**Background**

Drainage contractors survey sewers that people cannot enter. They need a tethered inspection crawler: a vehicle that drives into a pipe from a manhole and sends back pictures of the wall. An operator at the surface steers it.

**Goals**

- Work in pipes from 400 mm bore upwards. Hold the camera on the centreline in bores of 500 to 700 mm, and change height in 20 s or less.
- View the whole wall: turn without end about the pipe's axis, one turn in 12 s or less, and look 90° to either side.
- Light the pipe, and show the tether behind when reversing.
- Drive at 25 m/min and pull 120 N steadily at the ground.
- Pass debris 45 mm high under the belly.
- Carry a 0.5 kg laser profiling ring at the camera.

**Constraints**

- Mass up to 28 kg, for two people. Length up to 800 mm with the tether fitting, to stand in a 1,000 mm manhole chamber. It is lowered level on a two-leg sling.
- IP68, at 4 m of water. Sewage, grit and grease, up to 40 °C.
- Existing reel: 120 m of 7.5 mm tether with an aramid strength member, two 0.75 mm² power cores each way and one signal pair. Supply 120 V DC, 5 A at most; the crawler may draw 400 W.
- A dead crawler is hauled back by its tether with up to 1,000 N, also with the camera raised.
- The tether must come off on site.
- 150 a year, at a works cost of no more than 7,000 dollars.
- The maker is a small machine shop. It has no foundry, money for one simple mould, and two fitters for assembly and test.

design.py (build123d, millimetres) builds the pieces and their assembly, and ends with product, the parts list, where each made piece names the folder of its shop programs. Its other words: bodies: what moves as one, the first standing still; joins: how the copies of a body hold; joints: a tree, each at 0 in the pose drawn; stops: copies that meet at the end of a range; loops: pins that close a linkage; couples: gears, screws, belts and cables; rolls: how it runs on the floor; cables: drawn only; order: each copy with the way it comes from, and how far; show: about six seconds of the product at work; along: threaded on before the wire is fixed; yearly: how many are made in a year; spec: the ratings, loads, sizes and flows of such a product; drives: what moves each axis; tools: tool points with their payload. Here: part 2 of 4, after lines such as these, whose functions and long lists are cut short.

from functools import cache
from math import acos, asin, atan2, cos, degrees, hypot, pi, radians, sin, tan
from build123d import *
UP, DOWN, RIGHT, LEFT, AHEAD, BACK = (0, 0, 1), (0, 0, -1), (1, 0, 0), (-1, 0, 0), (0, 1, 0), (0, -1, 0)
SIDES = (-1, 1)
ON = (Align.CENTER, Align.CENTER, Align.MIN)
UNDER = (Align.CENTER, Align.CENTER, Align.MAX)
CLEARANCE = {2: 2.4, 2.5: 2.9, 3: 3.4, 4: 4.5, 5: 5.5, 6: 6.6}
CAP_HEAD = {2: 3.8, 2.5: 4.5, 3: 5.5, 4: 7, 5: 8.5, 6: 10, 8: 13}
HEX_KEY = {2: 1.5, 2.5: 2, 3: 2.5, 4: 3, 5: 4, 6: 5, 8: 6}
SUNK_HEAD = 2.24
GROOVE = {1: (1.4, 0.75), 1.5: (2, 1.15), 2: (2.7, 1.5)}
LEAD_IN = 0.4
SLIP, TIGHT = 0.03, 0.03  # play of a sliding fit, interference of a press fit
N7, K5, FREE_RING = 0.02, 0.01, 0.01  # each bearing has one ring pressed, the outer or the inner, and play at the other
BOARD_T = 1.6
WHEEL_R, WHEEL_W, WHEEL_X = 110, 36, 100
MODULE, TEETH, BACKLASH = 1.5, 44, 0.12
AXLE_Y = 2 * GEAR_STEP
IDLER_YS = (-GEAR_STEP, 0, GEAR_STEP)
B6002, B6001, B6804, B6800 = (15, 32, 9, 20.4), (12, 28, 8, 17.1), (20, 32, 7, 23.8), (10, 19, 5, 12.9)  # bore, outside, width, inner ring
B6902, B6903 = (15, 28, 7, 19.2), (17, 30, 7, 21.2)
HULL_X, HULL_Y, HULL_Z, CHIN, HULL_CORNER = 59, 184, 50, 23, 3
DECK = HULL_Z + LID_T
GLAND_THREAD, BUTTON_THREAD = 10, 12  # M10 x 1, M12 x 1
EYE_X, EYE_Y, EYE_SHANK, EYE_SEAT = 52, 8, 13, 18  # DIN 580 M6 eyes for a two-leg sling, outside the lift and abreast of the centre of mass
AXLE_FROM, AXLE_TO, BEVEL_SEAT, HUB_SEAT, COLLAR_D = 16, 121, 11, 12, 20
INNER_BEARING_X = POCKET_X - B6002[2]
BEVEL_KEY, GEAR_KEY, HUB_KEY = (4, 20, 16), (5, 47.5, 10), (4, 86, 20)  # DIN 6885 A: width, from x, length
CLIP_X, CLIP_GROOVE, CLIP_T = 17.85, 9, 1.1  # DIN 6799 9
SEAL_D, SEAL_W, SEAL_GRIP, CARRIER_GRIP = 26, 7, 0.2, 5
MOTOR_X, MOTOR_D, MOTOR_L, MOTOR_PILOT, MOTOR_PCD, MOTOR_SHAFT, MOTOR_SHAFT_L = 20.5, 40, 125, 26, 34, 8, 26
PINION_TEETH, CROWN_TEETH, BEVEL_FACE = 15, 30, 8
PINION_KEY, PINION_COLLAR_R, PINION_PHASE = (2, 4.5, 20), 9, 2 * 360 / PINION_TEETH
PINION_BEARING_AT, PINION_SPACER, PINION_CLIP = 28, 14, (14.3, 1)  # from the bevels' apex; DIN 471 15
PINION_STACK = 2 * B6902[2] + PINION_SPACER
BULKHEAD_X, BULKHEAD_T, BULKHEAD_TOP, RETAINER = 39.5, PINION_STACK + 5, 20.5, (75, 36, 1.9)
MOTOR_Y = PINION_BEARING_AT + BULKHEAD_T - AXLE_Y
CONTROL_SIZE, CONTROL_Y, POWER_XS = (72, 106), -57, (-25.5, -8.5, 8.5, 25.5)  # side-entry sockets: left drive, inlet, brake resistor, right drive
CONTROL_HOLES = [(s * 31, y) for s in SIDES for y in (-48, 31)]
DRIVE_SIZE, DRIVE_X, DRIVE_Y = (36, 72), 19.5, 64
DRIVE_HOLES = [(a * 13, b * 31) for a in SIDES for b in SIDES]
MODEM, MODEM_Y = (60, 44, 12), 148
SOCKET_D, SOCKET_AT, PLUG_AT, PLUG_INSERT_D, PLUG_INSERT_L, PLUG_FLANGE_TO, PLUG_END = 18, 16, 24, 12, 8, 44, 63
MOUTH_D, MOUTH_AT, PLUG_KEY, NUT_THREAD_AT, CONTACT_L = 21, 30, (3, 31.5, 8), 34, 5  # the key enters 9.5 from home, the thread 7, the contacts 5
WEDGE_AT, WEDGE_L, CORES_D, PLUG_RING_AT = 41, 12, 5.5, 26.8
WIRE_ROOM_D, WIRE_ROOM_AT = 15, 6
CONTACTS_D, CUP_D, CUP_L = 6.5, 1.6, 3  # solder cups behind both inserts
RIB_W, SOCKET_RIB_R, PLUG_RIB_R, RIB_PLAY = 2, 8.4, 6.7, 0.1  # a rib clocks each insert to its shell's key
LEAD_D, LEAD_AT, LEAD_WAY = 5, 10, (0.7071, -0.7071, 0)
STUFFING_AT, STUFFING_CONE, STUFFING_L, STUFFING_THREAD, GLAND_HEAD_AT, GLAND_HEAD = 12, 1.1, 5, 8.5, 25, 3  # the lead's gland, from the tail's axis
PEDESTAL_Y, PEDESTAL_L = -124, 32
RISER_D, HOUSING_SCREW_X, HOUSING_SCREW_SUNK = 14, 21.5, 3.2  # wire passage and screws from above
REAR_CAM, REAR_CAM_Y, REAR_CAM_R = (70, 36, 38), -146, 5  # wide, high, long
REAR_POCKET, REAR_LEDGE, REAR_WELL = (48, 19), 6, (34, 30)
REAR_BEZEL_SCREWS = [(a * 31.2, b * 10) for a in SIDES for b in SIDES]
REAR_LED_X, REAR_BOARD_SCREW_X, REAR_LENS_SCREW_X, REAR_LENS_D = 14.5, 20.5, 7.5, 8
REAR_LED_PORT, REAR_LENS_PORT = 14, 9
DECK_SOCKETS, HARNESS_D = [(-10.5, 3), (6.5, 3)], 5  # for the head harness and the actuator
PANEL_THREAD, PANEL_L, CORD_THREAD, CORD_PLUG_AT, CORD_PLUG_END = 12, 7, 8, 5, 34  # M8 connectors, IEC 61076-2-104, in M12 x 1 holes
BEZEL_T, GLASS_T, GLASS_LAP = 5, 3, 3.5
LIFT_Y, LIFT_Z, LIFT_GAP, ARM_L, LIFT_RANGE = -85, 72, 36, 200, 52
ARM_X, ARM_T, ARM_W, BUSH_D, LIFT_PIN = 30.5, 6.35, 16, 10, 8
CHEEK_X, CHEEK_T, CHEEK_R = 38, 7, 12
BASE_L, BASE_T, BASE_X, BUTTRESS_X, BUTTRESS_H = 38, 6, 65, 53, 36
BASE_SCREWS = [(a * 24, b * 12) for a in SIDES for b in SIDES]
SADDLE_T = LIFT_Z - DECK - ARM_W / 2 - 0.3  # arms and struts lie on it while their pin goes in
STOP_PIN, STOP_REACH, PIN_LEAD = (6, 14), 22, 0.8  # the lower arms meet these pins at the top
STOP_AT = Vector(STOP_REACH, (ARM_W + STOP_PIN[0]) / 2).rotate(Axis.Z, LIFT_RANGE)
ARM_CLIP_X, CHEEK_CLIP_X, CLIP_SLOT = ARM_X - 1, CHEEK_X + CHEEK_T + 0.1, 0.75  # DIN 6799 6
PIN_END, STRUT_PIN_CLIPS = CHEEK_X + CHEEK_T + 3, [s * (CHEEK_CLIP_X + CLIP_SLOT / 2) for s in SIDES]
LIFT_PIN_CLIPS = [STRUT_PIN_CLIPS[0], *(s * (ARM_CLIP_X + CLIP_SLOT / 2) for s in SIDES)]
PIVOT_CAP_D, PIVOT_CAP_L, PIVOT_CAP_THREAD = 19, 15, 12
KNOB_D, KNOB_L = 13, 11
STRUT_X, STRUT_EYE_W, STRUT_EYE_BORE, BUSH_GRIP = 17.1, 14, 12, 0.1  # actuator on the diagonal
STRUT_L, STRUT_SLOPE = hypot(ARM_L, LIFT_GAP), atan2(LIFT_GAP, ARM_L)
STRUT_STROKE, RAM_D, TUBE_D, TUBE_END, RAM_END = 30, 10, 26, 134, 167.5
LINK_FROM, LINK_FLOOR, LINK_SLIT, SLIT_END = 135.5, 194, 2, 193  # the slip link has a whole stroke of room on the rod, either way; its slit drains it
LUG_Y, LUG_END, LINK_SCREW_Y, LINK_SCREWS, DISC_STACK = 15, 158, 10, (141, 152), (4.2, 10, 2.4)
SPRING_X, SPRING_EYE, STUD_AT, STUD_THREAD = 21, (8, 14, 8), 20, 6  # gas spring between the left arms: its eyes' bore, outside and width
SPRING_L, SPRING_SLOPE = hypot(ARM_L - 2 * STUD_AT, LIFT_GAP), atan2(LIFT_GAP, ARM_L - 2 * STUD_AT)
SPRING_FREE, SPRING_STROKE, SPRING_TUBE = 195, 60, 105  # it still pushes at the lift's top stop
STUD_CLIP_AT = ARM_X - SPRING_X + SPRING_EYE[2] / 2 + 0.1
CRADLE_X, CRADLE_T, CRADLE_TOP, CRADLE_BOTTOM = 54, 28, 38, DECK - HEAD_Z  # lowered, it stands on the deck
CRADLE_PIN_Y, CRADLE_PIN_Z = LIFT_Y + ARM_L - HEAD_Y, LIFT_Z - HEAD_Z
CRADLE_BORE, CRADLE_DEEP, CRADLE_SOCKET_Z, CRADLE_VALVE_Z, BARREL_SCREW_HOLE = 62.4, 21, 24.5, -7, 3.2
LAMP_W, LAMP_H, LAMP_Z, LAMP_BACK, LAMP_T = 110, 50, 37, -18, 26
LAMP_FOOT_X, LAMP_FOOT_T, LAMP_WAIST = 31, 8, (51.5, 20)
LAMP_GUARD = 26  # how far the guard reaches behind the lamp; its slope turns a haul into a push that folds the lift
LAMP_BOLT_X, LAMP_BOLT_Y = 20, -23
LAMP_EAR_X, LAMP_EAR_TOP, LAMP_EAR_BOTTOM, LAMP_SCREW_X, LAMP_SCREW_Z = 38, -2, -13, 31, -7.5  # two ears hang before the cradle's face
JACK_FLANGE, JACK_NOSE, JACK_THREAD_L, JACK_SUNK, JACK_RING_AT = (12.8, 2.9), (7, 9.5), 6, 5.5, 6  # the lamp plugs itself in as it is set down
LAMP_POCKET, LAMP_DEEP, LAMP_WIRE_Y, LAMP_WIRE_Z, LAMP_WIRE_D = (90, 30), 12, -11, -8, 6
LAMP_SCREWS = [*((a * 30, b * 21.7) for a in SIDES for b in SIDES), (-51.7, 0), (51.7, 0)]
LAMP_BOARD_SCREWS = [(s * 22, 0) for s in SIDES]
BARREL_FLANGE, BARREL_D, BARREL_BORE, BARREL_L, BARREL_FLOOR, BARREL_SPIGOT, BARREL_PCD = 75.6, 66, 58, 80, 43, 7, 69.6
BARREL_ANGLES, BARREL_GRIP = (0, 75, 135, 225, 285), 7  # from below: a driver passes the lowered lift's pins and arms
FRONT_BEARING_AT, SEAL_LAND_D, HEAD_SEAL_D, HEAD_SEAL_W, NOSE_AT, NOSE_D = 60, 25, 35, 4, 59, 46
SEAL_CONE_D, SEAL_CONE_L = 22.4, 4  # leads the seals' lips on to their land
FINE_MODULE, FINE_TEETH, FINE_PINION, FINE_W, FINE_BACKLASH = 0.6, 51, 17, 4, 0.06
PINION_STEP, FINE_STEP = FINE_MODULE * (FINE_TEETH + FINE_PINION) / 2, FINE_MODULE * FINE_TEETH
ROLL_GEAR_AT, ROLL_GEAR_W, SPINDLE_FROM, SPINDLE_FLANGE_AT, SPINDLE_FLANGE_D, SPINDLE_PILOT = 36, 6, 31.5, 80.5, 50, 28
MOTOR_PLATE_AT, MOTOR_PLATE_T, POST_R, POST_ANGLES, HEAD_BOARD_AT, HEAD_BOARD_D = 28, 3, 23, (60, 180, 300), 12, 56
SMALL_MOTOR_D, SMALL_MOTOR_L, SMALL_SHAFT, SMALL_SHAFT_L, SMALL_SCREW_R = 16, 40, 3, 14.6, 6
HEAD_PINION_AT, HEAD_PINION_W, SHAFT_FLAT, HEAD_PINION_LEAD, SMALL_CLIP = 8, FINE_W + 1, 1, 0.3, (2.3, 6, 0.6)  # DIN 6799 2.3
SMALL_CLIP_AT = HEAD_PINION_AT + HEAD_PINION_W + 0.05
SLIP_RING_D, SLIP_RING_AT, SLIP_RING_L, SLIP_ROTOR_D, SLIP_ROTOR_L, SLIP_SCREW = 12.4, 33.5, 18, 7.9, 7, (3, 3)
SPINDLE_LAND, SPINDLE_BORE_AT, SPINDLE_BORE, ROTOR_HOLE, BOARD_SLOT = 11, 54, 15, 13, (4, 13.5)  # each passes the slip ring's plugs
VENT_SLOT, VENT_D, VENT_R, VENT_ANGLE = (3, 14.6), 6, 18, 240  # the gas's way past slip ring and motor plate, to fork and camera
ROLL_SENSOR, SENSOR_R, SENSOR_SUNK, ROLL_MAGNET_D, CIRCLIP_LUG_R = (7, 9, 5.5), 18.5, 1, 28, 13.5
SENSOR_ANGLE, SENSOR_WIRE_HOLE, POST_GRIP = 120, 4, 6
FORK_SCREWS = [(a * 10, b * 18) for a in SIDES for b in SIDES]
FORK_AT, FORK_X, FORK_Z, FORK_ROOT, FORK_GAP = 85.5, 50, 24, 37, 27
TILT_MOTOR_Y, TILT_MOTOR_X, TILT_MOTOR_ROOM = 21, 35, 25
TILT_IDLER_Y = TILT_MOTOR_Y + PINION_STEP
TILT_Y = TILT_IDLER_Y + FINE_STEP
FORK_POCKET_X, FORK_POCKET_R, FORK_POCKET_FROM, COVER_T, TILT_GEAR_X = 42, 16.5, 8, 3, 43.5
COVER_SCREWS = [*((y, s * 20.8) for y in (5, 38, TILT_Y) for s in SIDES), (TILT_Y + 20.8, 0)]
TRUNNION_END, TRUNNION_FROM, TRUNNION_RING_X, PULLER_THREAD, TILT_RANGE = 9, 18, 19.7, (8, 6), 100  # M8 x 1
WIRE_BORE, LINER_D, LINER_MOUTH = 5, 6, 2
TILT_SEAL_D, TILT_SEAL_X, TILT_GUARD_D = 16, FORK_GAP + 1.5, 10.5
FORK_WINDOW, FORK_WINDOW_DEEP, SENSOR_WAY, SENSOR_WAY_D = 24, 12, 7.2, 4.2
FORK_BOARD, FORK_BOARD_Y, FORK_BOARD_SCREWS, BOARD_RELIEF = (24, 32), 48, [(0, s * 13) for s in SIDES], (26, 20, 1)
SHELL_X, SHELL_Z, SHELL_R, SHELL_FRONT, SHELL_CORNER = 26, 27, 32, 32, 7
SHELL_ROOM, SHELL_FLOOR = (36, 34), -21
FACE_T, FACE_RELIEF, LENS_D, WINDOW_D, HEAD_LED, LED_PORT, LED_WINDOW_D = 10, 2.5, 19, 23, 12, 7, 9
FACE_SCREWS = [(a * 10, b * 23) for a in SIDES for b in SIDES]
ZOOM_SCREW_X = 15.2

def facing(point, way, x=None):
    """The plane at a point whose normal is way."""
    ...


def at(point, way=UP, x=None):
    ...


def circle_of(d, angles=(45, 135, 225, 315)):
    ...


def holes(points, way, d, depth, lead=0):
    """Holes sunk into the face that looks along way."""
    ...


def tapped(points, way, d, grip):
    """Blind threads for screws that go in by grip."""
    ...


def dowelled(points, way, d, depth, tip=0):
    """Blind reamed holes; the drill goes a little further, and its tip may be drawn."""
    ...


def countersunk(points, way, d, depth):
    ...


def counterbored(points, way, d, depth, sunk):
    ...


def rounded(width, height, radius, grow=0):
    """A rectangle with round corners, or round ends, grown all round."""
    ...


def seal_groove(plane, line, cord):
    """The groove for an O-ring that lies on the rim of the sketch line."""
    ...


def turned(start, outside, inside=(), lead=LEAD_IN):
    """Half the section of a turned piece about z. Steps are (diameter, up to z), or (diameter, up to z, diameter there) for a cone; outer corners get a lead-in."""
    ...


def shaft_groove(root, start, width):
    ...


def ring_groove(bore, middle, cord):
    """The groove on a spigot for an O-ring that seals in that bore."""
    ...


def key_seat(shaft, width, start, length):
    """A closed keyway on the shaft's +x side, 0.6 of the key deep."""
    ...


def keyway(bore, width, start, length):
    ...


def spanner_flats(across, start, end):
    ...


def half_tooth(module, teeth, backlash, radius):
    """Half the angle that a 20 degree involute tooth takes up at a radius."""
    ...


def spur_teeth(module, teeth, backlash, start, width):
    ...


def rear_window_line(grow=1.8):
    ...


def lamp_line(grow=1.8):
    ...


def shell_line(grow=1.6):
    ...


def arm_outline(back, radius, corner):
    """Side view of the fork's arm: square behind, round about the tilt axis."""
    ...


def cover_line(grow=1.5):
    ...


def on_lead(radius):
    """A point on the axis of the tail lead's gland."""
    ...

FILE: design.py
def make_rear_housing():
    """z runs backward to its window face, y is up."""
    width, height, length = REAR_CAM
    riser = REAR_CAM_Y - PEDESTAL_Y
    with BuildPart() as housing:
        extrude(rounded(width, height, REAR_CAM_R), -length)
        extrude(rear_window_line(0), -REAR_LEDGE, mode=Mode.SUBTRACT)
        extrude(rounded(REAR_WELL[0], REAR_POCKET[1], 4.5), -REAR_WELL[1], mode=Mode.SUBTRACT)
        seal_groove(Plane.XY, rear_window_line(), 1.5)
        tapped([(x, y, 0) for x, y in REAR_BEZEL_SCREWS], UP, 2.5, 5)
        tapped([(s * REAR_BOARD_SCREW_X, 0, -REAR_LEDGE) for s in SIDES], UP, 2, 4.4)
        holes([(x, y, -length) for x, y in DECK_SOCKETS], DOWN, PANEL_THREAD, length - REAR_WELL[1])
        holes([(0, -height / 2, riser)], BACK, RISER_D, (height - REAR_POCKET[1]) / 2)
        counterbored([(s * HOUSING_SCREW_X, height / 2, riser) for s in SIDES], AHEAD, 3, height, HOUSING_SCREW_SUNK)
    return housing.part


def bezel(outline, window, screws, ports=()):
    """A frame that holds a glass on its O-ring, open all over or at round ports."""
    with BuildPart() as frame:
        extrude(outline, BEZEL_T)
        chamfer(frame.edges().group_by(Axis.Z)[-1], 0.8)
        for x, d in ports:
            holes([(x, 0, BEZEL_T)], UP, d, BEZEL_T, 1)
        if not ports:
            extrude(window(0), BEZEL_T, mode=Mode.SUBTRACT)
        extrude(window(GLASS_LAP + 0.2), GLASS_T, mode=Mode.SUBTRACT)
        holes([(x, y, BEZEL_T) for x, y in screws], UP, CLEARANCE[2.5], BEZEL_T)
    return frame.part


def make_rear_bezel():
    return bezel(rounded(*REAR_CAM[:2], REAR_CAM_R), rear_window_line, REAR_BEZEL_SCREWS, [(-REAR_LED_X, REAR_LED_PORT), (0, REAR_LENS_PORT), (REAR_LED_X, REAR_LED_PORT)])


# Lift

def make_lift_base():
    lower = LIFT_Z - DECK
    with BuildPart() as base:
        Box(2 * BASE_X, BASE_L, BASE_T, align=ON)
        Box(2 * CHEEK_X, BASE_L, SADDLE_T, align=ON)
        with BuildSketch(Plane.YZ.offset(CHEEK_X), Plane.YZ.offset(-CHEEK_X - CHEEK_T)) as cheek:
            Rectangle(BASE_L, lower + LIFT_GAP + CHEEK_R, align=(Align.CENTER, Align.MIN))
            fillet(cheek.vertices().group_by(Axis.Y)[-1], CHEEK_R)
        extrude(amount=CHEEK_T)
        with Locations(*[(s * (CHEEK_X + BUTTRESS_X) / 2, 0) for s in SIDES]):
            Box(BUTTRESS_X - CHEEK_X, BASE_L, BUTTRESS_H, align=ON)
        for x, z in ((BUTTRESS_X - 9, lower), (CHEEK_X + CHEEK_T, lower + LIFT_GAP)):
            holes([(x, 0, z)], RIGHT, LIFT_PIN, 2 * x, 0.5)
        holes([(CHEEK_X + CHEEK_T, STOP_AT.X, lower + STOP_AT.Y)], RIGHT, STOP_PIN[0] - N7, 2 * (CHEEK_X + CHEEK_T))
        for s in SIDES:
            holes([(s * BUTTRESS_X, 0, lower)], (s, 0, 0), PIVOT_CAP_THREAD - 1, 9)
            holes([(s * BUTTRESS_X, 0, lower)], (s, 0, 0), PIVOT_CAP_THREAD, 7.2)
        countersunk([(x, y, SADDLE_T) for x, y in BASE_SCREWS], UP, 5, SADDLE_T)
    return base.part


def make_lift_arm():
    with BuildPart() as arm:
        with BuildSketch():
            SlotCenterToCenter(ARM_L, ARM_W)
            with GridLocations(ARM_L, 0, 2, 1):
                Circle(BUSH_D / 2, mode=Mode.SUBTRACT)
            with GridLocations(ARM_L - 2 * STUD_AT, 0, 2, 1):  # threads for the gas spring's studs; all four arms are alike
                Circle(STUD_THREAD / 2, mode=Mode.SUBTRACT)
        extrude(amount=ARM_T)
    return arm.part


def clipped_pin(steps, clips):
    with BuildPart() as pin:
        revolve(turned(-PIN_END, steps, lead=PIN_LEAD), Axis.Z)
        for x in clips:
            shaft_groove(6, x - CLIP_SLOT / 2, CLIP_SLOT)
    return pin.part


def make_lift_pin():
    """It is drawn by the knob on its right end."""
    return clipped_pin([(LIFT_PIN - SLIP, CHEEK_CLIP_X), (KNOB_D, CHEEK_CLIP_X + KNOB_L)], LIFT_PIN_CLIPS)


def make_strut_pin():
    return clipped_pin([(LIFT_PIN - SLIP, PIN_END)], STRUT_PIN_CLIPS)


def make_eye_bush():
    """Pressed into one of the actuator's eyes up to its shoulder, which closes its bore by as much; it fills a pin between the arms."""
    end = ARM_CLIP_X + CLIP_SLOT
    with BuildPart() as bush:
        revolve(turned(-end, [(STRUT_EYE_BORE + 2, STRUT_X - STRUT_EYE_W / 2), (STRUT_EYE_BORE + BUSH_GRIP, end)], [(LIFT_PIN + 0.1 + BUSH_GRIP, end)], 0.5), Axis.Z)
    return bush.part


def make_slip_link():
    """The actuator's front eye; z runs along the rod, y is down. Disc springs clamp it so that it slips at 550 N, and the head folds away
    from a knock or a haul. The actuator pulls it home again at either stop of the lift."""
    half = STRUT_EYE_W / 2
    with BuildPart() as link:
        with BuildSketch(Plane.YZ) as side:
            Polygon((-ARM_W / 2, LINK_FROM), (LUG_Y, LINK_FROM), (LUG_Y, LUG_END), (ARM_W / 2, LUG_END + LUG_Y - ARM_W / 2), (ARM_W / 2, STRUT_L), (-ARM_W / 2, STRUT_L), align=None)
            fillet(side.vertices().filter_by_position(Axis.Y, LUG_END - 1, STRUT_L - 1), 7)
            with Locations((0, STRUT_L)):
                Circle(ARM_W / 2)
        extrude(amount=half, both=True)
        holes([(half, 0, STRUT_L)], RIGHT, STRUT_EYE_BORE, STRUT_EYE_W)
        dowelled([(0, 0, LINK_FROM)], DOWN, RAM_D, LINK_FLOOR - LINK_FROM)
        extrude(facing((0, 0, LINK_FROM), AHEAD, UP) * rounded(2 * (SLIT_END - LINK_FROM), LINK_SLIT, LINK_SLIT / 2), LUG_Y, mode=Mode.SUBTRACT)
        holes([(-half, LINK_SCREW_Y, z) for z in LINK_SCREWS], LEFT, CLEARANCE[4], half)
        holes([(half, LINK_SCREW_Y, z) for z in LINK_SCREWS], RIGHT, 4, half)
    return link.part


def make_base_pin():
    with BuildPart() as pin:
        revolve(turned(5.7 - BUTTRESS_X, [(LIFT_PIN - SLIP, BUTTRESS_X - 5.7)], lead=PIN_LEAD), Axis.Z)
    return pin.part


def make_pivot_cap():
    with BuildPart() as cap:
        revolve(turned(-5.5, [(PIVOT_CAP_THREAD - 1.4, -4.8, PIVOT_CAP_THREAD), (PIVOT_CAP_THREAD, -1.6), (PIVOT_CAP_THREAD - 1.5, 0), (PIVOT_CAP_D, PIVOT_CAP_L)]), Axis.Z)
        with Locations((0, 0, PIVOT_CAP_L)):
            Box(PIVOT_CAP_D, 2.5, 2, align=UNDER, mode=Mode.SUBTRACT)  # coin slot
    return cap.part


def barrel_screws():
    return circle_of(BARREL_PCD, BARREL_ANGLES)


def make_cradle():
    with BuildPart() as cradle:
        with BuildSketch(Plane.XZ):
            with Locations((0, (CRADLE_TOP + CRADLE_BOTTOM) / 2)):
                RectangleRounded(2 * CRADLE_X, CRADLE_TOP - CRADLE_BOTTOM, 2)
        extrude(amount=CRADLE_T)
        with BuildSketch(Plane.YZ.offset(CHEEK_X), Plane.YZ.offset(-CHEEK_X - CHEEK_T)) as cheek:
            with Locations((CRADLE_PIN_Y - CHEEK_R, CRADLE_PIN_Z - CHEEK_R)):
                Rectangle(CHEEK_R - CRADLE_PIN_Y - CRADLE_T, LIFT_GAP + 2 * CHEEK_R, align=Align.MIN)
            fillet(cheek.vertices().group_by(Axis.X)[0], CHEEK_R)
        extrude(amount=CHEEK_T)
        holes([(CHEEK_X + CHEEK_T, CRADLE_PIN_Y, CRADLE_PIN_Z + z) for z in (0, LIFT_GAP)], RIGHT, LIFT_PIN, 2 * CRADLE_X, 0.5)
        holes([(0, 0, 0)], AHEAD, CRADLE_BORE, CRADLE_DEEP, 0.8)
        holes([(-y, 0, -x) for x, y in barrel_screws()], AHEAD, BARREL_SCREW_HOLE, CRADLE_T)
        holes([(0, -CRADLE_T, CRADLE_SOCKET_Z)], BACK, PANEL_THREAD, CRADLE_T - CRADLE_DEEP)
        holes([(0, -CRADLE_T, CRADLE_VALVE_Z)], BACK, GLAND_THREAD, CRADLE_T - CRADLE_DEEP)
        holes([(0, LAMP_WIRE_Y, CRADLE_TOP)], UP, GLAND_THREAD, CRADLE_TOP)
        tapped([(s * LAMP_SCREW_X, 0, CRADLE_TOP + LAMP_SCREW_Z) for s in SIDES], AHEAD, 4, 16 - LAMP_BACK - LAMP_T)
        tapped([(s * LAMP_BOLT_X, LAMP_BOLT_Y, CRADLE_TOP) for s in SIDES], UP, 4, 6)
    return cradle.part


def make_lamp_housing():
    """Stands on the cradle's top, bolted down behind its plug and screwed to the cradle's face before it; its window looks along +y."""
    front = facing((0, LAMP_BACK + LAMP_T, LAMP_Z), AHEAD)
    with BuildPart() as lamp:
        with BuildSketch(Plane.XZ.offset(-LAMP_BACK)):
            with Locations((0, LAMP_Z)):
                SlotOverall(LAMP_W, LAMP_H)
        extrude(amount=LAMP_GUARD)
        with BuildSketch(Plane.YZ):  # the guard slopes at 45 degrees, and leaves room below to draw the lamp's bolts
            Polygon((LAMP_BACK - LAMP_GUARD, LAMP_Z - 2), (LAMP_BACK, LAMP_Z - 2), (LAMP_BACK, LAMP_Z + LAMP_GUARD), (LAMP_BACK - LAMP_GUARD, LAMP_Z), align=None)
        extrude(amount=LAMP_W, both=True, mode=Mode.INTERSECT)
        with BuildSketch(Plane.XZ.offset(-LAMP_BACK)):
            with Locations((0, LAMP_Z)):
                SlotOverall(LAMP_W, LAMP_H)
            Polygon((-LAMP_FOOT_X, 0), (LAMP_FOOT_X, 0), LAMP_WAIST, (LAMP_WAIST[0], LAMP_Z), (-LAMP_WAIST[0], LAMP_Z), (-LAMP_WAIST[0], LAMP_WAIST[1]), align=None)
        extrude(amount=-LAMP_T)
        with Locations((0, -CRADLE_T, 0)):
            Box(2 * LAMP_FOOT_X, CRADLE_T + LAMP_BACK, LAMP_FOOT_T, align=(Align.CENTER, Align.MIN, Align.MIN))
        with BuildSketch(Plane.XZ) as ears:
            notch = LAMP_FOOT_X + LAMP_EAR_TOP * (LAMP_WAIST[0] - LAMP_FOOT_X) / LAMP_WAIST[1]
            half = [(LAMP_EAR_X, LAMP_EAR_BOTTOM), (LAMP_EAR_X, LAMP_EAR_TOP), (notch, LAMP_EAR_TOP), LAMP_WAIST]
            Polygon(*half, *[(-x, z) for x, z in half[::-1]], align=None)
            fillet([v for v in ears.vertices() if v.Y < 0], 2.5)
        extrude(amount=-LAMP_BACK - LAMP_T)
        holes([(0, LAMP_BACK + LAMP_T, -CRADLE_TOP)], AHEAD, BARREL_FLANGE + 1, LAMP_BACK + LAMP_T)
        holes([(s * LAMP_SCREW_X, 0, LAMP_SCREW_Z) for s in SIDES], BACK, CLEARANCE[4], LAMP_BACK + LAMP_T)
        extrude(front * lamp_line(0), -LAMP_DEEP, mode=Mode.SUBTRACT)
        seal_groove(front, lamp_line(), 1.5)
        tapped([front.from_local_coords(p) for p in LAMP_SCREWS], AHEAD, 2.5, 5)
        tapped([front.from_local_coords((*p, -LAMP_DEEP)) for p in LAMP_BOARD_SCREWS], AHEAD, 2.5, 4.4)
        holes([(0, LAMP_BACK + LAMP_T, LAMP_Z + LAMP_WIRE_Z)], AHEAD, 8, LAMP_T + LAMP_BACK - LAMP_WIRE_Y + LAMP_WIRE_D / 2 + 0.3)
        holes([(0, LAMP_WIRE_Y, 0)], DOWN, LAMP_WIRE_D, LAMP_Z + LAMP_WIRE_Z)
        for d, depth in ((JACK_FLANGE[0] + 0.2, 0), (GLAND_THREAD, JACK_THREAD_L + 2), (GLAND_THREAD - 1, JACK_THREAD_L + 3.6)):
            holes([(0, LAMP_WIRE_Y, 0)], DOWN, d, JACK_SUNK + depth)
        holes([(s * LAMP_BOLT_X, LAMP_BOLT_Y, 0) for s in SIDES], DOWN, CLEARANCE[4], LAMP_FOOT_T)
    return lamp.part


def make_lamp_bezel():
    return bezel(rounded(LAMP_W, LAMP_H, LAMP_H / 2), lamp_line, LAMP_SCREWS)


# Head roll: z runs forward from the cradle, x is down

def posts():
    return circle_of(2 * POST_R, POST_ANGLES)


def sensor_wire(d=50):
    """Where the roll sensor's wires pass the motor plate."""
    return circle_of(d, [SENSOR_ANGLE])[0]


def make_barrel():
    with BuildPart() as barrel:
        revolve(turned(-BARREL_SPIGOT, [(CRADLE_BORE - 0.05, 0), (BARREL_FLANGE, 12), (BARREL_FLANGE, 16, BARREL_D), (BARREL_D, NOSE_AT), (BARREL_D, BARREL_L, NOSE_D)],
                       [(BARREL_BORE, BARREL_FLOOR), (B6804[1] - N7, BARREL_FLOOR + B6804[2]), (27, FRONT_BEARING_AT), (B6804[1] - N7, BARREL_L - 2 * HEAD_SEAL_W), (HEAD_SEAL_D, BARREL_L)]), Axis.Z)
        ring_groove(CRADLE_BORE, -BARREL_SPIGOT / 2, 1.5)
        tapped([(x, y, 0) for x, y in barrel_screws()], DOWN, 3, BARREL_GRIP)
        tapped([(x, y, BARREL_FLOOR) for x, y in posts()], DOWN, 3, POST_GRIP)
    return barrel.part


def make_spindle():
    """The slip ring's case is set into it on the bench, while both its ends are open."""
    shoulder = FRONT_BEARING_AT + B6804[2]
    with BuildPart() as spindle:
        revolve(turned(SPINDLE_FROM, [(B6804[0] - FREE_RING, shoulder), (SEAL_CONE_D, shoulder + SEAL_CONE_L, SEAL_LAND_D), (SEAL_LAND_D, SPINDLE_FLANGE_AT), (SPINDLE_FLANGE_D, FORK_AT), (SPINDLE_PILOT - SLIP, FORK_AT + 5)],
                       [(SLIP_RING_D + 0.1, SLIP_RING_AT + SLIP_RING_L), (SPINDLE_LAND, SPINDLE_BORE_AT), (SPINDLE_BORE, FORK_AT + 5)], 0.3), Axis.Z)
        with Locations((0, 0, SPINDLE_FROM)):
            Box(*VENT_SLOT, SPINDLE_BORE_AT - SPINDLE_FROM, align=ON, mode=Mode.SUBTRACT)
        holes([(-B6804[0] / 2, 0, ROLL_GEAR_AT + ROLL_GEAR_W / 2)], LEFT, SLIP_SCREW[0], B6804[0] / 2)
        shaft_groove(19, ROLL_GEAR_AT - 3.3, 1.3)  # DIN 471 20
        ring_groove(SPINDLE_PILOT, FORK_AT + 2.5, 1.5)
        key_seat(B6804[0], 3, SPINDLE_FROM - 3, ROLL_GEAR_AT + ROLL_GEAR_W - SPINDLE_FROM + 3)  # open, so that the key slides in from behind
        countersunk([(z, x, SPINDLE_FLANGE_AT) for x, z in FORK_SCREWS], DOWN, 3, FORK_AT - SPINDLE_FLANGE_AT)
    return spindle.part


def make_roll_gear():
    with BuildPart() as gear:
        spur_teeth(FINE_MODULE, FINE_TEETH, FINE_BACKLASH, 0, ROLL_GEAR_W)
        holes([(0, 0, ROLL_GEAR_W)], UP, B6804[0] + SLIP, ROLL_GEAR_W, 0.3)
        keyway(B6804[0], 3, 0, ROLL_GEAR_W)
    return gear.part

def pinion_bore():
    """The D of the motor's shaft, with the play of a sliding fit."""
    with BuildSketch() as bore:
        Circle((SMALL_SHAFT + SLIP) / 2)
        with Locations((SHAFT_FLAT + SLIP / 2, 0)):
            Rectangle(SMALL_SHAFT, SMALL_SHAFT, align=(Align.MIN, Align.CENTER), mode=Mode.SUBTRACT)
    return bore.sketch


def make_head_pinion():
    """Slides on to the shaft's flat by hand, so that no press goes through the gearhead."""
    with BuildPart() as pinion:
        spur_teeth(FINE_MODULE, FINE_PINION, FINE_BACKLASH, 0, HEAD_PINION_W)
        extrude(pinion_bore(), HEAD_PINION_W, mode=Mode.SUBTRACT)
        mouth = SMALL_SHAFT / 2 + HEAD_PINION_LEAD
        Cone(mouth, 0, mouth, align=ON, mode=Mode.SUBTRACT)
    return pinion.part


def make_motor_plate():
    with BuildPart() as plate:
        Cylinder(BARREL_BORE / 2 - 0.05, MOTOR_PLATE_T, align=ON)
        top = MOTOR_PLATE_T
        holes([(0, 0, top)], UP, ROTOR_HOLE, top)
        holes([(PINION_STEP, 0, top)], UP, 6, top)
        countersunk([(PINION_STEP, s * SMALL_SCREW_R, top) for s in SIDES], UP, 2, top)
        holes([(x, y, top) for x, y in circle_of(2 * VENT_R, [VENT_ANGLE])], UP, VENT_D, top)
        holes([(x, y, top) for x, y in posts()], UP, CLEARANCE[3], top)
        holes([(*sensor_wire(), top)], UP, SENSOR_WIRE_HOLE, top)
        extrude(Rot(0, 0, SENSOR_ANGLE) * Pos(SENSOR_R, 0, top) * rounded(*ROLL_SENSOR[:2], 2, 0.05), -SENSOR_SUNK, mode=Mode.SUBTRACT)  # locates the sensor
    return plate.part


# Fork and camera

def make_fork():
    with BuildPart() as fork:
        extrude(Plane.YZ * arm_outline(0, FORK_Z, 0), FORK_X, both=True)
        with BuildSketch():
            with Locations((0, FORK_ROOT + TILT_Y)):
                RectangleRounded(2 * FORK_GAP, 2 * TILT_Y, 6)
        extrude(amount=FORK_Z, both=True, mode=Mode.SUBTRACT)
        for s in SIDES:
            way, side = (s, 0, 0), facing((s * FORK_X, 0, 0), (s, 0, 0))
            extrude(side * cover_line(0), FORK_POCKET_X - FORK_X, mode=Mode.SUBTRACT)
            seal_groove(side, cover_line(), 1)
            holes([(s * FORK_POCKET_X, TILT_Y, 0)], way, B6800[1] - N7, B6800[2], 0.3)
            holes([(s * (FORK_POCKET_X - B6800[2]), TILT_Y, 0)], way, TILT_SEAL_D, FORK_POCKET_X - B6800[2] - TILT_SEAL_X, 0.5)
            holes([(s * FORK_POCKET_X, TILT_Y, 0)], way, TILT_GUARD_D, FORK_POCKET_X - FORK_GAP)
            tapped([(s * FORK_X, y, z) for y, z in COVER_SCREWS], way, 2, 5)
        web = FORK_POCKET_X - TILT_MOTOR_X
        holes([(-FORK_POCKET_X, TILT_MOTOR_Y, 0)], LEFT, TILT_MOTOR_ROOM, FORK_POCKET_X + TILT_MOTOR_X)
        holes([(FORK_POCKET_X, TILT_MOTOR_Y, 0)], RIGHT, 6, web)
        countersunk([(FORK_POCKET_X, TILT_MOTOR_Y, s * SMALL_SCREW_R) for s in SIDES], RIGHT, 2, web)
        holes([(FORK_POCKET_X, TILT_MOTOR_Y - SENSOR_WAY, SENSOR_WAY)], RIGHT, SENSOR_WAY_D, web)  # passes the angle sensor's plug
        holes([(FORK_POCKET_X, TILT_IDLER_Y, 0)], RIGHT, 4 - 0.02, 5)
        holes([(FORK_POCKET_X, TILT_IDLER_Y, 0)], RIGHT, 3.8, 5.6)
        holes([(0, 0, 0)], BACK, SPINDLE_PILOT, 5.5, 0.5)
        holes([(0, 0, 0)], BACK, FORK_WINDOW, FORK_WINDOW_DEEP)  # opens into the motor's room past the motor's end
        seat = facing((-FORK_POCKET_X, FORK_BOARD_Y, 0), LEFT)
        extrude(seat * rounded(*BOARD_RELIEF[:2], 6.5), -BOARD_RELIEF[2], mode=Mode.SUBTRACT)
        tapped([seat.from_local_coords(p) for p in FORK_BOARD_SCREWS], LEFT, 2, 6 - BOARD_T)
        tapped([(x, 0, z) for x, z in FORK_SCREWS], BACK, 3, 7)
    return fork.part


def make_fork_cover():
    with BuildPart() as cover:
        extrude(arm_outline(0, FORK_Z, 2), COVER_T)
        chamfer(cover.edges().group_by(Axis.Z)[-1], 0.5)
        countersunk([(y, z, COVER_T) for y, z in COVER_SCREWS], UP, 2, COVER_T)
    return cover.part


def trunnion_steps():
    """Pilot, press seat, a cone that leads the seals' lips on, their track and the bearing's seat, head."""
    pilot, seat, track = TRUNNION_END - 0.1, TRUNNION_END + TIGHT, B6800[0] - FREE_RING
    return [(pilot, TRUNNION_RING_X + 0.8), (pilot, TRUNNION_RING_X + 1.2, seat), (seat, SHELL_X), (seat, SHELL_X + 1.6, track), (track, FORK_POCKET_X), (12.5, TILT_GEAR_X)]


def make_wire_trunnion():
    with BuildPart() as trunnion:
        revolve(turned(TRUNNION_FROM, trunnion_steps(), [(LINER_D, TILT_GEAR_X)], 0.3), Axis.Z)
        ring_groove(TRUNNION_END, TRUNNION_RING_X, 1)
        holes([(0, 0, TILT_GEAR_X)], UP, *PULLER_THREAD)  # it is drawn to renew the seals, and the other is driven out through its hole
        holes([(0, 0, TILT_GEAR_X)], UP, PULLER_THREAD[0] - 1, PULLER_THREAD[1] + 2)
    return trunnion.part


def make_gear_trunnion():
    with BuildPart() as trunnion:
        revolve(turned(TRUNNION_FROM, [*trunnion_steps()[:-1], (12.5, TILT_GEAR_X + 1)], lead=0.3), Axis.Z)
        spur_teeth(FINE_MODULE, FINE_TEETH, FINE_BACKLASH, TILT_GEAR_X, FINE_W)
        ring_groove(TRUNNION_END, TRUNNION_RING_X, 1)
        holes([(0, 0, TILT_GEAR_X + FINE_W)], UP, 6.1, 2)  # for the angle sensor's magnet
    return trunnion.part


def make_tilt_idler():
    with BuildPart() as idler:
        Cylinder(4.5, FORK_X - FORK_POCKET_X - 0.3, align=ON)
        spur_teeth(FINE_MODULE, FINE_TEETH, FINE_BACKLASH, TILT_GEAR_X - FORK_POCKET_X - 0.15, FINE_W)
        holes([(0, 0, 0)], DOWN, 4 + SLIP, FORK_X - FORK_POCKET_X)
    return idler.part


def make_camera_shell():
    front = facing((0, SHELL_FRONT, 0), AHEAD)
    with BuildPart() as shell:
        extrude(front * rounded(2 * SHELL_X, 2 * SHELL_Z, SHELL_CORNER), -SHELL_FRONT - SHELL_R)
        with BuildSketch(Plane.YZ):
            Circle(SHELL_R)
            Rectangle(SHELL_FRONT, 2 * SHELL_R, align=(Align.MIN, Align.CENTER))
        extrude(amount=SHELL_X, both=True, mode=Mode.INTERSECT)
        extrude(front * shell_line(0), SHELL_FLOOR - SHELL_FRONT, mode=Mode.SUBTRACT)
        seal_groove(front, shell_line(), 1)
        for s in SIDES:
            holes([(s * SHELL_X, 0, 0)], (s, 0, 0), TRUNNION_END, SHELL_X - SHELL_ROOM[0] / 2, LEAD_IN)
        tapped([(x, SHELL_FRONT, z) for x, z in FACE_SCREWS], AHEAD, 2, 4.2)
    return shell.part


def head_leds():
    return [(a * HEAD_LED, b * HEAD_LED) for a in SIDES for b in SIDES]


def make_camera_face():
    with BuildPart() as face:
        extrude(rounded(2 * SHELL_X, 2 * SHELL_Z, SHELL_CORNER), FACE_T)
        chamfer(face.edges().group_by(Axis.Z)[-1], 1.5)
        with BuildSketch():  # room for the LEDs; the board stands on two lands
            add(shell_line(-0.5))
            with Locations(*[(s * (ZOOM_SCREW_X + 2), 0) for s in SIDES]):
                SlotOverall(9, 5, mode=Mode.SUBTRACT)
        extrude(amount=FACE_RELIEF, mode=Mode.SUBTRACT)
        holes([(0, 0, FACE_T)], UP, LENS_D, FACE_T)
        holes([(0, 0, FACE_T)], UP, WINDOW_D + 0.1, 3)
        holes([(x, y, FACE_T) for x, y in head_leds()], UP, LED_PORT, FACE_T)
        holes([(x, y, FACE_T) for x, y in head_leds()], UP, LED_WINDOW_D + 0.1, 3)
        counterbored([(x, y, FACE_T) for x, y in FACE_SCREWS], UP, 2, FACE_T, 2.2)
        tapped([(s * ZOOM_SCREW_X, 0, 0) for s in SIDES], DOWN, 2, 4.4)
    return face.part


# Circuit boards

def board(outline, screws, screw, openings=()):
    with BuildPart() as laminate:
        extrude(outline, BOARD_T)
        holes([(x, y, BOARD_T) for x, y in screws], UP, screw + 0.2, BOARD_T)
        for x, y, d in openings:
            holes([(x, y, BOARD_T)], UP, d, BOARD_T)
    return laminate.part


def make_control_board():
    return board(rounded(*CONTROL_SIZE, 3), CONTROL_HOLES, 3)


def make_drive_board():
    return board(rounded(*DRIVE_SIZE, 3), DRIVE_HOLES, 3)


def make_head_board():
    with BuildSketch() as outline:
        Circle(HEAD_BOARD_D / 2)
        with Locations((PINION_STEP + 5, 0)):
            SlotCenterToCenter(10, SMALL_MOTOR_D + 3, mode=Mode.SUBTRACT)
        RectangleRounded(*BOARD_SLOT, 1.2, mode=Mode.SUBTRACT)
    return board(outline.sketch, posts(), 3)


def make_fork_board():
    return board(rounded(*FORK_BOARD, 2), FORK_BOARD_SCREWS, 2)


def make_lamp_board():
    return board(lamp_line(-1), LAMP_BOARD_SCREWS, 2.5, [(0, -LAMP_WIRE_Z, LAMP_WIRE_D)])


def make_ring_board():
    return board(shell_line(-0.3), [(s * ZOOM_SCREW_X, 0) for s in SIDES], 2, [(0, 0, LENS_D - 1)])


def make_rear_board():
    return board(rear_window_line(-0.3), [(s * x, 0) for s in SIDES for x in (REAR_BOARD_SCREW_X, REAR_LENS_SCREW_X)], 2, [(0, 0, REAR_LENS_D + 0.4)])


# Standard parts

def socket(top, flats, depth):
    with BuildSketch(Plane.XY.offset(top)) as hexagon:
        RegularPolygon(flats / 2, 6, major_radius=False)
    extrude(hexagon.sketch, -depth, mode=Mode.SUBTRACT)


def shank(d, to):
    return [(0.78 * d, to + 0.12 * d, d)]


@cache
def make_cap_screw(d, length):
    with BuildPart() as screw:
        revolve(turned(-length, [*shank(d, -length), (d, 0), (CAP_HEAD[d], 0.9 * d), (CAP_HEAD[d], d, 0.9 * CAP_HEAD[d])], lead=0), Axis.Z)
        socket(d, HEX_KEY[d], 0.55 * d)
    return screw.part


@cache
def make_sunk_screw(d, length):
    with BuildPart() as screw:
        revolve(turned(-length, [*shank(d, -length), (d, (1 - SUNK_HEAD) * d / 2), (d, 0, SUNK_HEAD * d)], lead=0), Axis.Z)
        socket(0, 0.63 * d, 0.44 * d)
    return screw.part


@cache
def make_set_screw(d, length):
    with BuildPart() as screw:
        revolve(turned(-length, [*shank(d, -length), (d, 0)], lead=0), Axis.Z)
        socket(0, d / 2, 0.39 * d)
    return screw.part


def make_thumb_screw():
    with BuildPart() as screw:
        revolve(turned(-14, [(4, 0), (9, 10)]), Axis.Z)
        socket(10, 3, 3)
    return screw.part


@cache
def make_ring(bore, outside, height, lead=0):
    """Washers, shims, spacers, dowels, round glasses and magnets."""
    with BuildPart() as ring:
        revolve(turned(0, [(outside, height)], [(bore, height)], lead), Axis.Z)
    return ring.part


def make_inner_ring(size):
    return make_ring(size[0], size[3], size[2], 0.3)


def make_outer_ring(size):
    return make_ring(size[3] + 0.6, size[1], size[2], 0.3)


def make_clip(groove, outside, thickness, mouth):
    with BuildPart() as clip:
        Cylinder(outside / 2, thickness, align=ON)
        Cylinder(groove / 2, thickness, align=ON, mode=Mode.SUBTRACT)
        Box(outside, mouth, thickness, align=(Align.MIN, Align.CENTER, Align.MIN), mode=Mode.SUBTRACT)
    return clip.part


def make_roll_circlip():
    """DIN 471 20 x 1.2, with the lugs that sweep past the roll sensor."""
    with BuildPart() as clip:
        with BuildSketch():
            Circle(CIRCLIP_LUG_R)
            Rectangle(CIRCLIP_LUG_R, 11, align=(Align.MIN, Align.CENTER), mode=Mode.INTERSECT)
            with Locations((-0.6, 0)):
                Circle(11.5)
            Circle(19 / 2, mode=Mode.SUBTRACT)
            Rectangle(2 * CIRCLIP_LUG_R, 3, align=(Align.MIN, Align.CENTER), mode=Mode.SUBTRACT)
            with Locations(*circle_of(23, (-17, 17))):
                Circle(1, mode=Mode.SUBTRACT)
        extrude(amount=1.2)
    return clip.part


def make_key(width, length):
    with BuildPart() as key:
        extrude(rounded(length - 0.1, width, width / 2), width)
    return key.part


@cache
def make_o_ring(bore, cord):
    with BuildPart() as ring:
        Torus((bore + cord) / 2, cord / 2)
    return ring.part


def make_cord_ring(line, cord):
    """An O-ring as it lies in a groove in the face z = 0."""
    path = Pos(0, 0, cord / 2 - GROOVE[cord][1]) * line.wire()
    with BuildPart() as ring:
        with BuildSketch(Plane(path @ 0, z_dir=path % 0)):
            Circle(cord / 2)
        sweep(path=path)
    return ring.part


@cache
def make_lip_seal(shaft, outside, width):
    """Its back is at z = 0; it holds the pressure on its open side."""
    with BuildPart() as seal:
        with BuildSketch(Plane.XZ):
            r, R = shaft / 2, (outside + SEAL_GRIP) / 2
            wall = min(1.2, (R - r) / 4)
            Polygon((r + wall / 2, 0), (R, 0), (R, width), (R - wall, width), (R - wall, wall), (r + 1.7 * wall, wall), (r + 1.7 * wall, width - 0.8), (r + 0.7 * wall, width - 0.8), (r - 0.2, width - 1.8), align=None)
        revolve(axis=Axis.Z)
    return seal.part


def make_gland():
    with BuildPart() as gland:
        revolve(turned(-7, [(GLAND_THREAD, 0), (15, 3.5), (10.4, 5.5), (14.6, 13), (14.6, 18, 10.4)], [(6.2, 18)], 0), Axis.Z)
        spanner_flats(13, 0, 3.5)
        spanner_flats(13, 5.5, 12)
    return gland.part


def make_gland_seal():
    """As the screw squeezes it into its cone and on to the lead."""
    with BuildPart() as seal:
        end = STUFFING_AT + STUFFING_L + 0.5
        revolve(turned(STUFFING_AT - STUFFING_CONE, [(LEAD_D + 0.3, STUFFING_AT, GLAND_THREAD - 0.9), (GLAND_THREAD - 0.9, end)], [(LEAD_D, end)], 0), Axis.Z)
    return seal.part


def trumpet(bore, top, radius):
    """Rounds the mouth of a bore, for a cable that bends over it."""
    with BuildSketch(Plane.XZ) as waste:
        with Locations((0, top - radius)):
            Rectangle(bore / 2 + radius, radius, align=Align.MIN)
        with Locations((bore / 2 + radius, top - radius)):
            Circle(radius, mode=Mode.SUBTRACT)
    revolve(waste.sketch, Axis.Z, mode=Mode.SUBTRACT)


def make_gland_screw():
    end = GLAND_HEAD_AT + GLAND_HEAD
    with BuildPart() as screw:
        revolve(turned(STUFFING_AT + STUFFING_L, [(GLAND_THREAD, GLAND_HEAD_AT), (12.6, end)], [(LEAD_D + 0.3, end)], 0), Axis.Z)
        spanner_flats(11, GLAND_HEAD_AT, end)
        trumpet(LEAD_D + 0.3, end, 2.5)
    return screw.part


def make_wire_liner():
    end = TILT_GEAR_X + LINER_MOUTH
    with BuildPart() as liner:
        revolve(turned(TRUNNION_FROM - 0.5, [(LINER_D + 2 * TIGHT, TILT_GEAR_X), (10, end)], [(WIRE_BORE, end)], 0), Axis.Z)
        trumpet(WIRE_BORE, end, LINER_MOUTH)
    return liner.part


def make_rotor_bush():
    """Slit, so that it goes round the rotor's wires."""
    with BuildPart() as bush:
        revolve(turned(-1.5, [(16, 0), (ROTOR_HOLE + 0.2, MOTOR_PLATE_T)], [(SLIP_ROTOR_D - 0.2, MOTOR_PLATE_T)], 0.4), Axis.Z)
        Box(16, 0.5, 4 * MOTOR_PLATE_T, align=(Align.MIN, Align.CENTER, Align.CENTER), mode=Mode.SUBTRACT)
    return bush.part


def make_lamp_socket():
    with BuildPart() as jack:
        revolve(turned(-JACK_THREAD_L, [(GLAND_THREAD, 0), JACK_FLANGE, (JACK_NOSE[0] - 0.05, JACK_NOSE[1])]), Axis.Z)
        ring_groove(JACK_NOSE[0], JACK_RING_AT, 1)
        Box(2 * JACK_FLANGE[0], 11, 4 * JACK_NOSE[1], mode=Mode.INTERSECT)  # spanner flats
    return jack.part


def make_lamp_plug():
    end = JACK_SUNK + JACK_THREAD_L
    with BuildPart() as jack:
        revolve(turned(JACK_FLANGE[1] + 0.1, [(JACK_FLANGE[0], JACK_SUNK), (GLAND_THREAD, end)], [(JACK_NOSE[0], JACK_NOSE[1] + 0.3), (0, end)]), Axis.Z)
        holes([(x, y, JACK_FLANGE[1] + 0.1) for x, y in circle_of(10.4, (0, 180))], DOWN, 1.5, 1.5)  # for a pin spanner
    return jack.part


def make_spring_stud():
    with BuildPart() as stud:
        collar = STUD_CLIP_AT - SPRING_EYE[2] - 0.2
        revolve(turned(-6, [*shank(STUD_THREAD, -6), (STUD_THREAD, 0), (12.6, collar), (SPRING_EYE[0] - SLIP, STUD_CLIP_AT + 2.5)], lead=0.5), Axis.Z)
        spanner_flats(11, 0, collar)
        shaft_groove(6, STUD_CLIP_AT, CLIP_SLOT)
    return stud.part


def make_panel_socket():
    with BuildPart() as panel:
        revolve(turned(-PANEL_L, [(PANEL_THREAD, 0), (16.2, 4), (CORD_THREAD, 11)], lead=0.3), Axis.Z)
        spanner_flats(14, 0, 4)
    return panel.part


def make_cord_plug():
    with BuildPart() as plug:
        revolve(turned(CORD_PLUG_AT, [(10.5, 14), (9.5, 26), (9.5, CORD_PLUG_END, 7)], [(CORD_THREAD, 11), (0, CORD_PLUG_END)], 0.3), Axis.Z)
    return plug.part


def make_post(length, stud):
    """A hexagon spacer, M3 male and female."""
    with BuildPart() as post:
        revolve(turned(-stud, [*shank(3, -stud), (3, 0), (6.2, length)], [(0, length - 6.5), (3, length)], 0), Axis.Z)
        spanner_flats(5.5, 0, length)
    return post.part


def make_valve():
    with BuildPart() as valve:
        revolve(turned(-8, [(GLAND_THREAD, 0), (16.2, 5), (7.7, 9), (9, 16)], [(3, 8), (0, 15), (4, 16)], 0.3), Axis.Z)
        spanner_flats(14, 0, 5)
    return valve.part


def make_button():
    with BuildPart() as button:
        revolve(turned(-17, [(10, -11), (BUTTON_THREAD, 0), (16, 1.5), (16, 3, 13), (8.5, 4)], lead=0), Axis.Z)
    return button.part


def make_eye_bolt():
    with BuildPart() as eye:
        revolve(turned(-EYE_SHANK, [(6, 0), (17, 4), (17, 6, 9)], lead=0), Axis.Z)
        with Locations(at((0, 0, 17), RIGHT)):
            Torus(11, 3)
    return eye.part


def make_bush():
    with BuildPart() as bush:
        revolve(turned(ARM_T - 6.5, [(BUSH_D + 2 * TIGHT, ARM_T), (15, ARM_T + 1)], [(LIFT_PIN + 0.04, ARM_T + 1)], 0.3), Axis.Z)
    return bush.part


def make_cable_tie():
    """Round a lift arm and the harness that lies on it."""
    with BuildPart() as tie:
        for grow, mode in ((1, Mode.ADD), (0, Mode.SUBTRACT)):
            with BuildSketch() as loop:
                with Locations((0, HARNESS_D / 2 + 0.2)):
                    Rectangle(ARM_T + 2 * grow, ARM_W + HARNESS_D + 0.4 + 2 * grow)
                fillet(loop.vertices().group_by(Axis.Y)[-1], HARNESS_D / 2 + grow)
            extrude(amount=1.8, both=True, mode=mode)
    return tie.part


def make_glass(line):
    with BuildPart() as glass:
        extrude(line(GLASS_LAP), GLASS_T)
    return glass.part


# Bought units

def make_motor():
    with BuildPart() as motor:
        revolve(turned(-MOTOR_L, [(MOTOR_D - 4, 14 - MOTOR_L), (MOTOR_D - 0.6, -45), (MOTOR_D, 0), (MOTOR_PILOT - 0.04, 2)], [(0, -6), (MOTOR_SHAFT + 0.1, 2)]), Axis.Z)  # encoder, motor, planetary head
        holes([(x, y, 0) for x, y in circle_of(MOTOR_PCD)], UP, 3, 8)
    return motor.part


def make_motor_shaft():
    with BuildPart() as shaft:
        revolve(turned(-5.9, [(MOTOR_SHAFT, MOTOR_SHAFT_L)]), Axis.Z)
        key_seat(MOTOR_SHAFT, *PINION_KEY)
    return shaft.part


def bevel_teeth(teeth, mate, phase):
    """Straight bevel teeth about z, the apex at the origin. Gives their root's toe and heel as (r, z)."""
    cone, length = atan2(teeth, mate), MODULE * hypot(teeth, mate) / 2
    virtual, toe = teeth / cos(cone), 1 - BEVEL_FACE / length
    pitch = MODULE * virtual / 2
    flank = [(pitch + k * MODULE, half_tooth(MODULE, virtual, 0.2, pitch + k * MODULE)) for k in (-1.7, -0.6, -0.2, 0.2, 0.6, 0.95)]
    heel = lambda up, across=0: Vector(length * sin(cone) + up * cos(cone), across, length * cos(cone) - up * sin(cone))
    outline = [heel(r * cos(a) - pitch, s * r * sin(a)) for s in SIDES for r, a in flank[::-s]]
    tooth = Solid.make_loft([Wire.make_polygon([p * k for p in outline]) for k in (0.999, toe * 1.001)], ruled=True)
    with PolarLocations(0, teeth, start_angle=phase * 360 / teeth):
        add(tooth)
    return [(p.X, p.Z) for p in (heel(-1.3 * MODULE) * toe, heel(-1.3 * MODULE))]


def make_bevel_wheel():
    front, back = CLIP_X + CLIP_T + 0.05 - MOTOR_X, INNER_BEARING_X - MOTOR_X
    with BuildPart() as wheel:
        toe, heel = bevel_teeth(CROWN_TEETH, PINION_TEETH, 0.5)
        with BuildSketch(Plane.XZ):
            Polygon((BEVEL_SEAT / 2, front), (COLLAR_D / 2, front), (COLLAR_D / 2, toe[1]), toe, heel, (heel[0] - 0.5, heel[1] + 1), (COLLAR_D / 2, heel[1] + 1), (COLLAR_D / 2, back), (BEVEL_SEAT / 2, back), align=None)
        revolve(axis=Axis.Z)
        keyway(BEVEL_SEAT, BEVEL_KEY[0], front, back - front)
    return wheel.part


def make_bevel_pinion():
    """Cut solid on a shaft of its own; the motor's shaft floats in its far end, and gives it torque only."""
    clip_at, face = PINION_BEARING_AT + PINION_STACK, PINION_BEARING_AT + BULKHEAD_T
    end, bottom = face - 2.5, face - MOTOR_SHAFT_L - 0.5
    with BuildPart() as pinion:
        toe, heel = bevel_teeth(PINION_TEETH, CROWN_TEETH, 0)
        with BuildSketch(Plane.XZ):
            Polygon((0, toe[1]), toe, heel, (PINION_COLLAR_R, heel[1] + 1.15), (PINION_COLLAR_R, PINION_BEARING_AT), (0, PINION_BEARING_AT), align=None)
        revolve(axis=Axis.Z)
        revolve(turned(PINION_BEARING_AT - 1, [(B6902[0] + K5, end)], [(0, bottom), (MOTOR_SHAFT + SLIP, end)]), Axis.Z)
        shaft_groove(PINION_CLIP[0], clip_at, PINION_CLIP[1] + 0.1)
        keyway(MOTOR_SHAFT, PINION_KEY[0], bottom + 1, end - bottom)
    return pinion.part


def make_module(size, screws, socket_at=None):
    """A potted module with its screw holes and its socket."""
    with BuildPart() as module:
        extrude(rounded(*size[:2], 2), size[2])
        if screws:
            counterbored([(x, y, size[2]) for x, y in screws], UP, 3, size[2], size[2] - BOARD_T if size == MODEM else 0.01)
        if socket_at:
            with Locations((*socket_at, size[2])):
                Box(24, 7, 5, align=ON)
    return module.part


def strut_eye(z, bore, outside, width):
    with Locations(at((0, 0, z), RIGHT)):
        Cylinder(outside / 2, width)
        Cylinder(bore / 2, width, mode=Mode.SUBTRACT)


def make_actuator():
    """The fixed half, from its eye along z."""
    with BuildPart() as tube:
        revolve(turned(5, [(9, 14), (9, 21, TUBE_D), (TUBE_D, TUBE_END)], [(0, TUBE_END - STRUT_STROKE - 25), (RAM_D + 0.1, TUBE_END)], 0.6), Axis.Z)
        strut_eye(0, STRUT_EYE_BORE, ARM_W, STRUT_EYE_W)
    return tube.part


def make_actuator_rod():
    with BuildPart() as ram:
        revolve(turned(TUBE_END - STRUT_STROKE - 24.5, [(RAM_D, RAM_END)], lead=0.5), Axis.Z)
    return ram.part


def make_gas_spring():
    with BuildPart() as tube:
        revolve(turned(4, [(7, 14), (7, 20, 15), (15, SPRING_TUBE)], [(0, SPRING_TUBE - SPRING_STROKE - 15.5), (6.1, SPRING_TUBE)], 0.6), Axis.Z)
        strut_eye(0, *SPRING_EYE)
    return tube.part


def make_gas_spring_rod():
    with BuildPart() as ram:
        revolve(turned(SPRING_TUBE - 15 - SPRING_FREE + SPRING_L, [(6, SPRING_L - 16), (7, SPRING_L - 4)], lead=0), Axis.Z)
        strut_eye(SPRING_L, *SPRING_EYE)
    return ram.part


def contacts():
    """One in the middle and five of a hexagon's six, so that the halves mate one way only."""
    return [(0, 0), *circle_of(CONTACTS_D, range(60, 360, 60))]


def solder_cups(z, mode=Mode.ADD):
    with Locations(*[(x, y, z) for x, y in contacts()]):
        Cylinder(CUP_D / 2, CUP_L, align=ON, mode=mode)


def insert_rib(start, reach, z, length, mode=Mode.ADD):
    with Locations((start, 0, z)):
        Box(reach - start, RIB_W, length, align=(Align.MIN, Align.CENTER, Align.MIN), mode=mode)


def make_tail_socket():
    length = PLUG_AT - SOCKET_AT - 0.2
    with BuildPart() as insert:
        Cylinder(SOCKET_D / 2 - 0.05, length, align=ON)
        with Locations(*[(x, y, length) for x, y in contacts()]):
            Cylinder(0.75, CONTACT_L, align=ON)
        solder_cups(-CUP_L)
        insert_rib(6, SOCKET_RIB_R, -CUP_L, CUP_L)
    return insert.part


def make_plug_insert():
    with BuildPart() as insert:
        Cylinder(PLUG_INSERT_D / 2 - 0.05, PLUG_INSERT_L, align=ON)
        insert_rib(5, PLUG_RIB_R, 0, PLUG_INSERT_L)
        holes([(x, y, 0) for x, y in contacts()], DOWN, 1.5, 6)
        solder_cups(PLUG_INSERT_L)
    return insert.part


def make_potting():
    """The resin round the plug's solder joints, the cores and the aramid's ends."""
    with BuildPart() as resin:
        back = PLUG_AT + PLUG_INSERT_L
        revolve(turned(back, [(PLUG_INSERT_D - 0.04, WEDGE_AT)], [(0, back + CUP_L), (CORES_D, WEDGE_AT)], 0), Axis.Z)
        solder_cups(back, Mode.SUBTRACT)
    return resin.part


def make_socket_potting():
    """The resin round the socket's solder joints and the end of the tail lead."""
    with BuildPart() as resin:
        revolve(turned(WIRE_ROOM_AT, [(WIRE_ROOM_D - 0.04, SOCKET_AT)], lead=0), Axis.Z)
        holes([on_lead(WIRE_ROOM_D)], LEAD_WAY, LEAD_D + 0.2, WIRE_ROOM_D - 4)
        solder_cups(SOCKET_AT - CUP_L, Mode.SUBTRACT)
        insert_rib(6, SOCKET_RIB_R, SOCKET_AT - CUP_L, CUP_L, Mode.SUBTRACT)
    return resin.part


def make_small_motor():
    with BuildPart() as motor:
        revolve(turned(-SMALL_MOTOR_L, [(SMALL_MOTOR_D, 0), (5.96, 1.5)], [(0, -3), (SMALL_SHAFT + 0.1, 1.5)], 0.2), Axis.Z)
        holes([(0, s * SMALL_SCREW_R, 0) for s in SIDES], UP, 2, 4.5)
    return motor.part


def make_small_shaft():
    with BuildPart() as shaft:
        revolve(turned(-2.9, [(SMALL_SHAFT, SMALL_SHAFT_L)], lead=0.2), Axis.Z)
        with Locations((SHAFT_FLAT, 0, HEAD_PINION_AT + HEAD_PINION_LEAD - 0.05)):
            Box(SMALL_SHAFT, SMALL_SHAFT, SMALL_SHAFT_L, align=(Align.MIN, Align.CENTER, Align.MIN), mode=Mode.SUBTRACT)
        shaft_groove(SMALL_CLIP[0], SMALL_CLIP_AT, SMALL_CLIP[2] + 0.05)
    return shaft.part


def make_slip_ring():
    with BuildPart() as ring:
        revolve(turned(0, [(SLIP_RING_D, SLIP_RING_L)], [(5.1, 3), (0, SLIP_RING_L)], 0), Axis.Z)
    return ring.part


def make_slip_rotor():
    with BuildPart() as rotor:
        revolve(turned(-SLIP_ROTOR_L, [(SLIP_ROTOR_D, -0.5), (5, 2.9)], lead=0), Axis.Z)
    return rotor.part


def make_zoom_camera():
    """z runs forward; its ears stand on the back of the LED board, at z = 0."""
    with BuildPart() as camera:
        extrude(Plane.XY.offset(-2) * rounded(26, 28, 2), -40)
        with BuildSketch():
            with Locations(*[(s * (ZOOM_SCREW_X - 1), 0) for s in SIDES]):
                SlotOverall(6.8, 4.8)
        extrude(amount=-4)
        revolve(turned(-2, [(LENS_D - 2, 7)], [(0, 6), (LENS_D - 5, 7)]), Axis.Z)
        holes([(s * ZOOM_SCREW_X, 0, 0) for s in SIDES], UP, CLEARANCE[2], 4)
    return camera.part


def make_rear_camera():
    with BuildPart() as camera:
        extrude(rounded(20, 14, 2), -8)
        Cylinder(REAR_LENS_D / 2, 5.5, align=ON)
        holes([(s * REAR_LENS_SCREW_X, 0, 0) for s in SIDES], UP, 2, 6)
    return camera.part


# Frames in which the copies stand

HULL = Pos(0, 0, WHEEL_R)
CORNERS = [(s, y) for s in SIDES for y in (-AXLE_Y, AXLE_Y)]
WHEELS = ["left rear wheel", "left front wheel", "right rear wheel", "right front wheel"]
AXLES = [HULL * at((0, y, 0), (s, 0, 0)) for s, y in CORNERS]
IDLER_SPOTS = [(s, y) for s in SIDES for y in IDLER_YS]
IDLERS = [HULL * at((0, y, 0), (s, 0, 0)) * Rot(0, 0, 180 / TEETH if y else 0) for s, y in IDLER_SPOTS]
FLANKS = [HULL * at((s * HULL_X, 0, 0), (s, 0, 0)) for s in SIDES]

MOTORS = [HULL * at((s * MOTOR_X, MOTOR_Y, 0), BACK, (s, 0, 0)) for s in SIDES]
MOTOR_SHAFTS = [motor * Rot(0, 0, -PINION_PHASE) for motor in MOTORS]
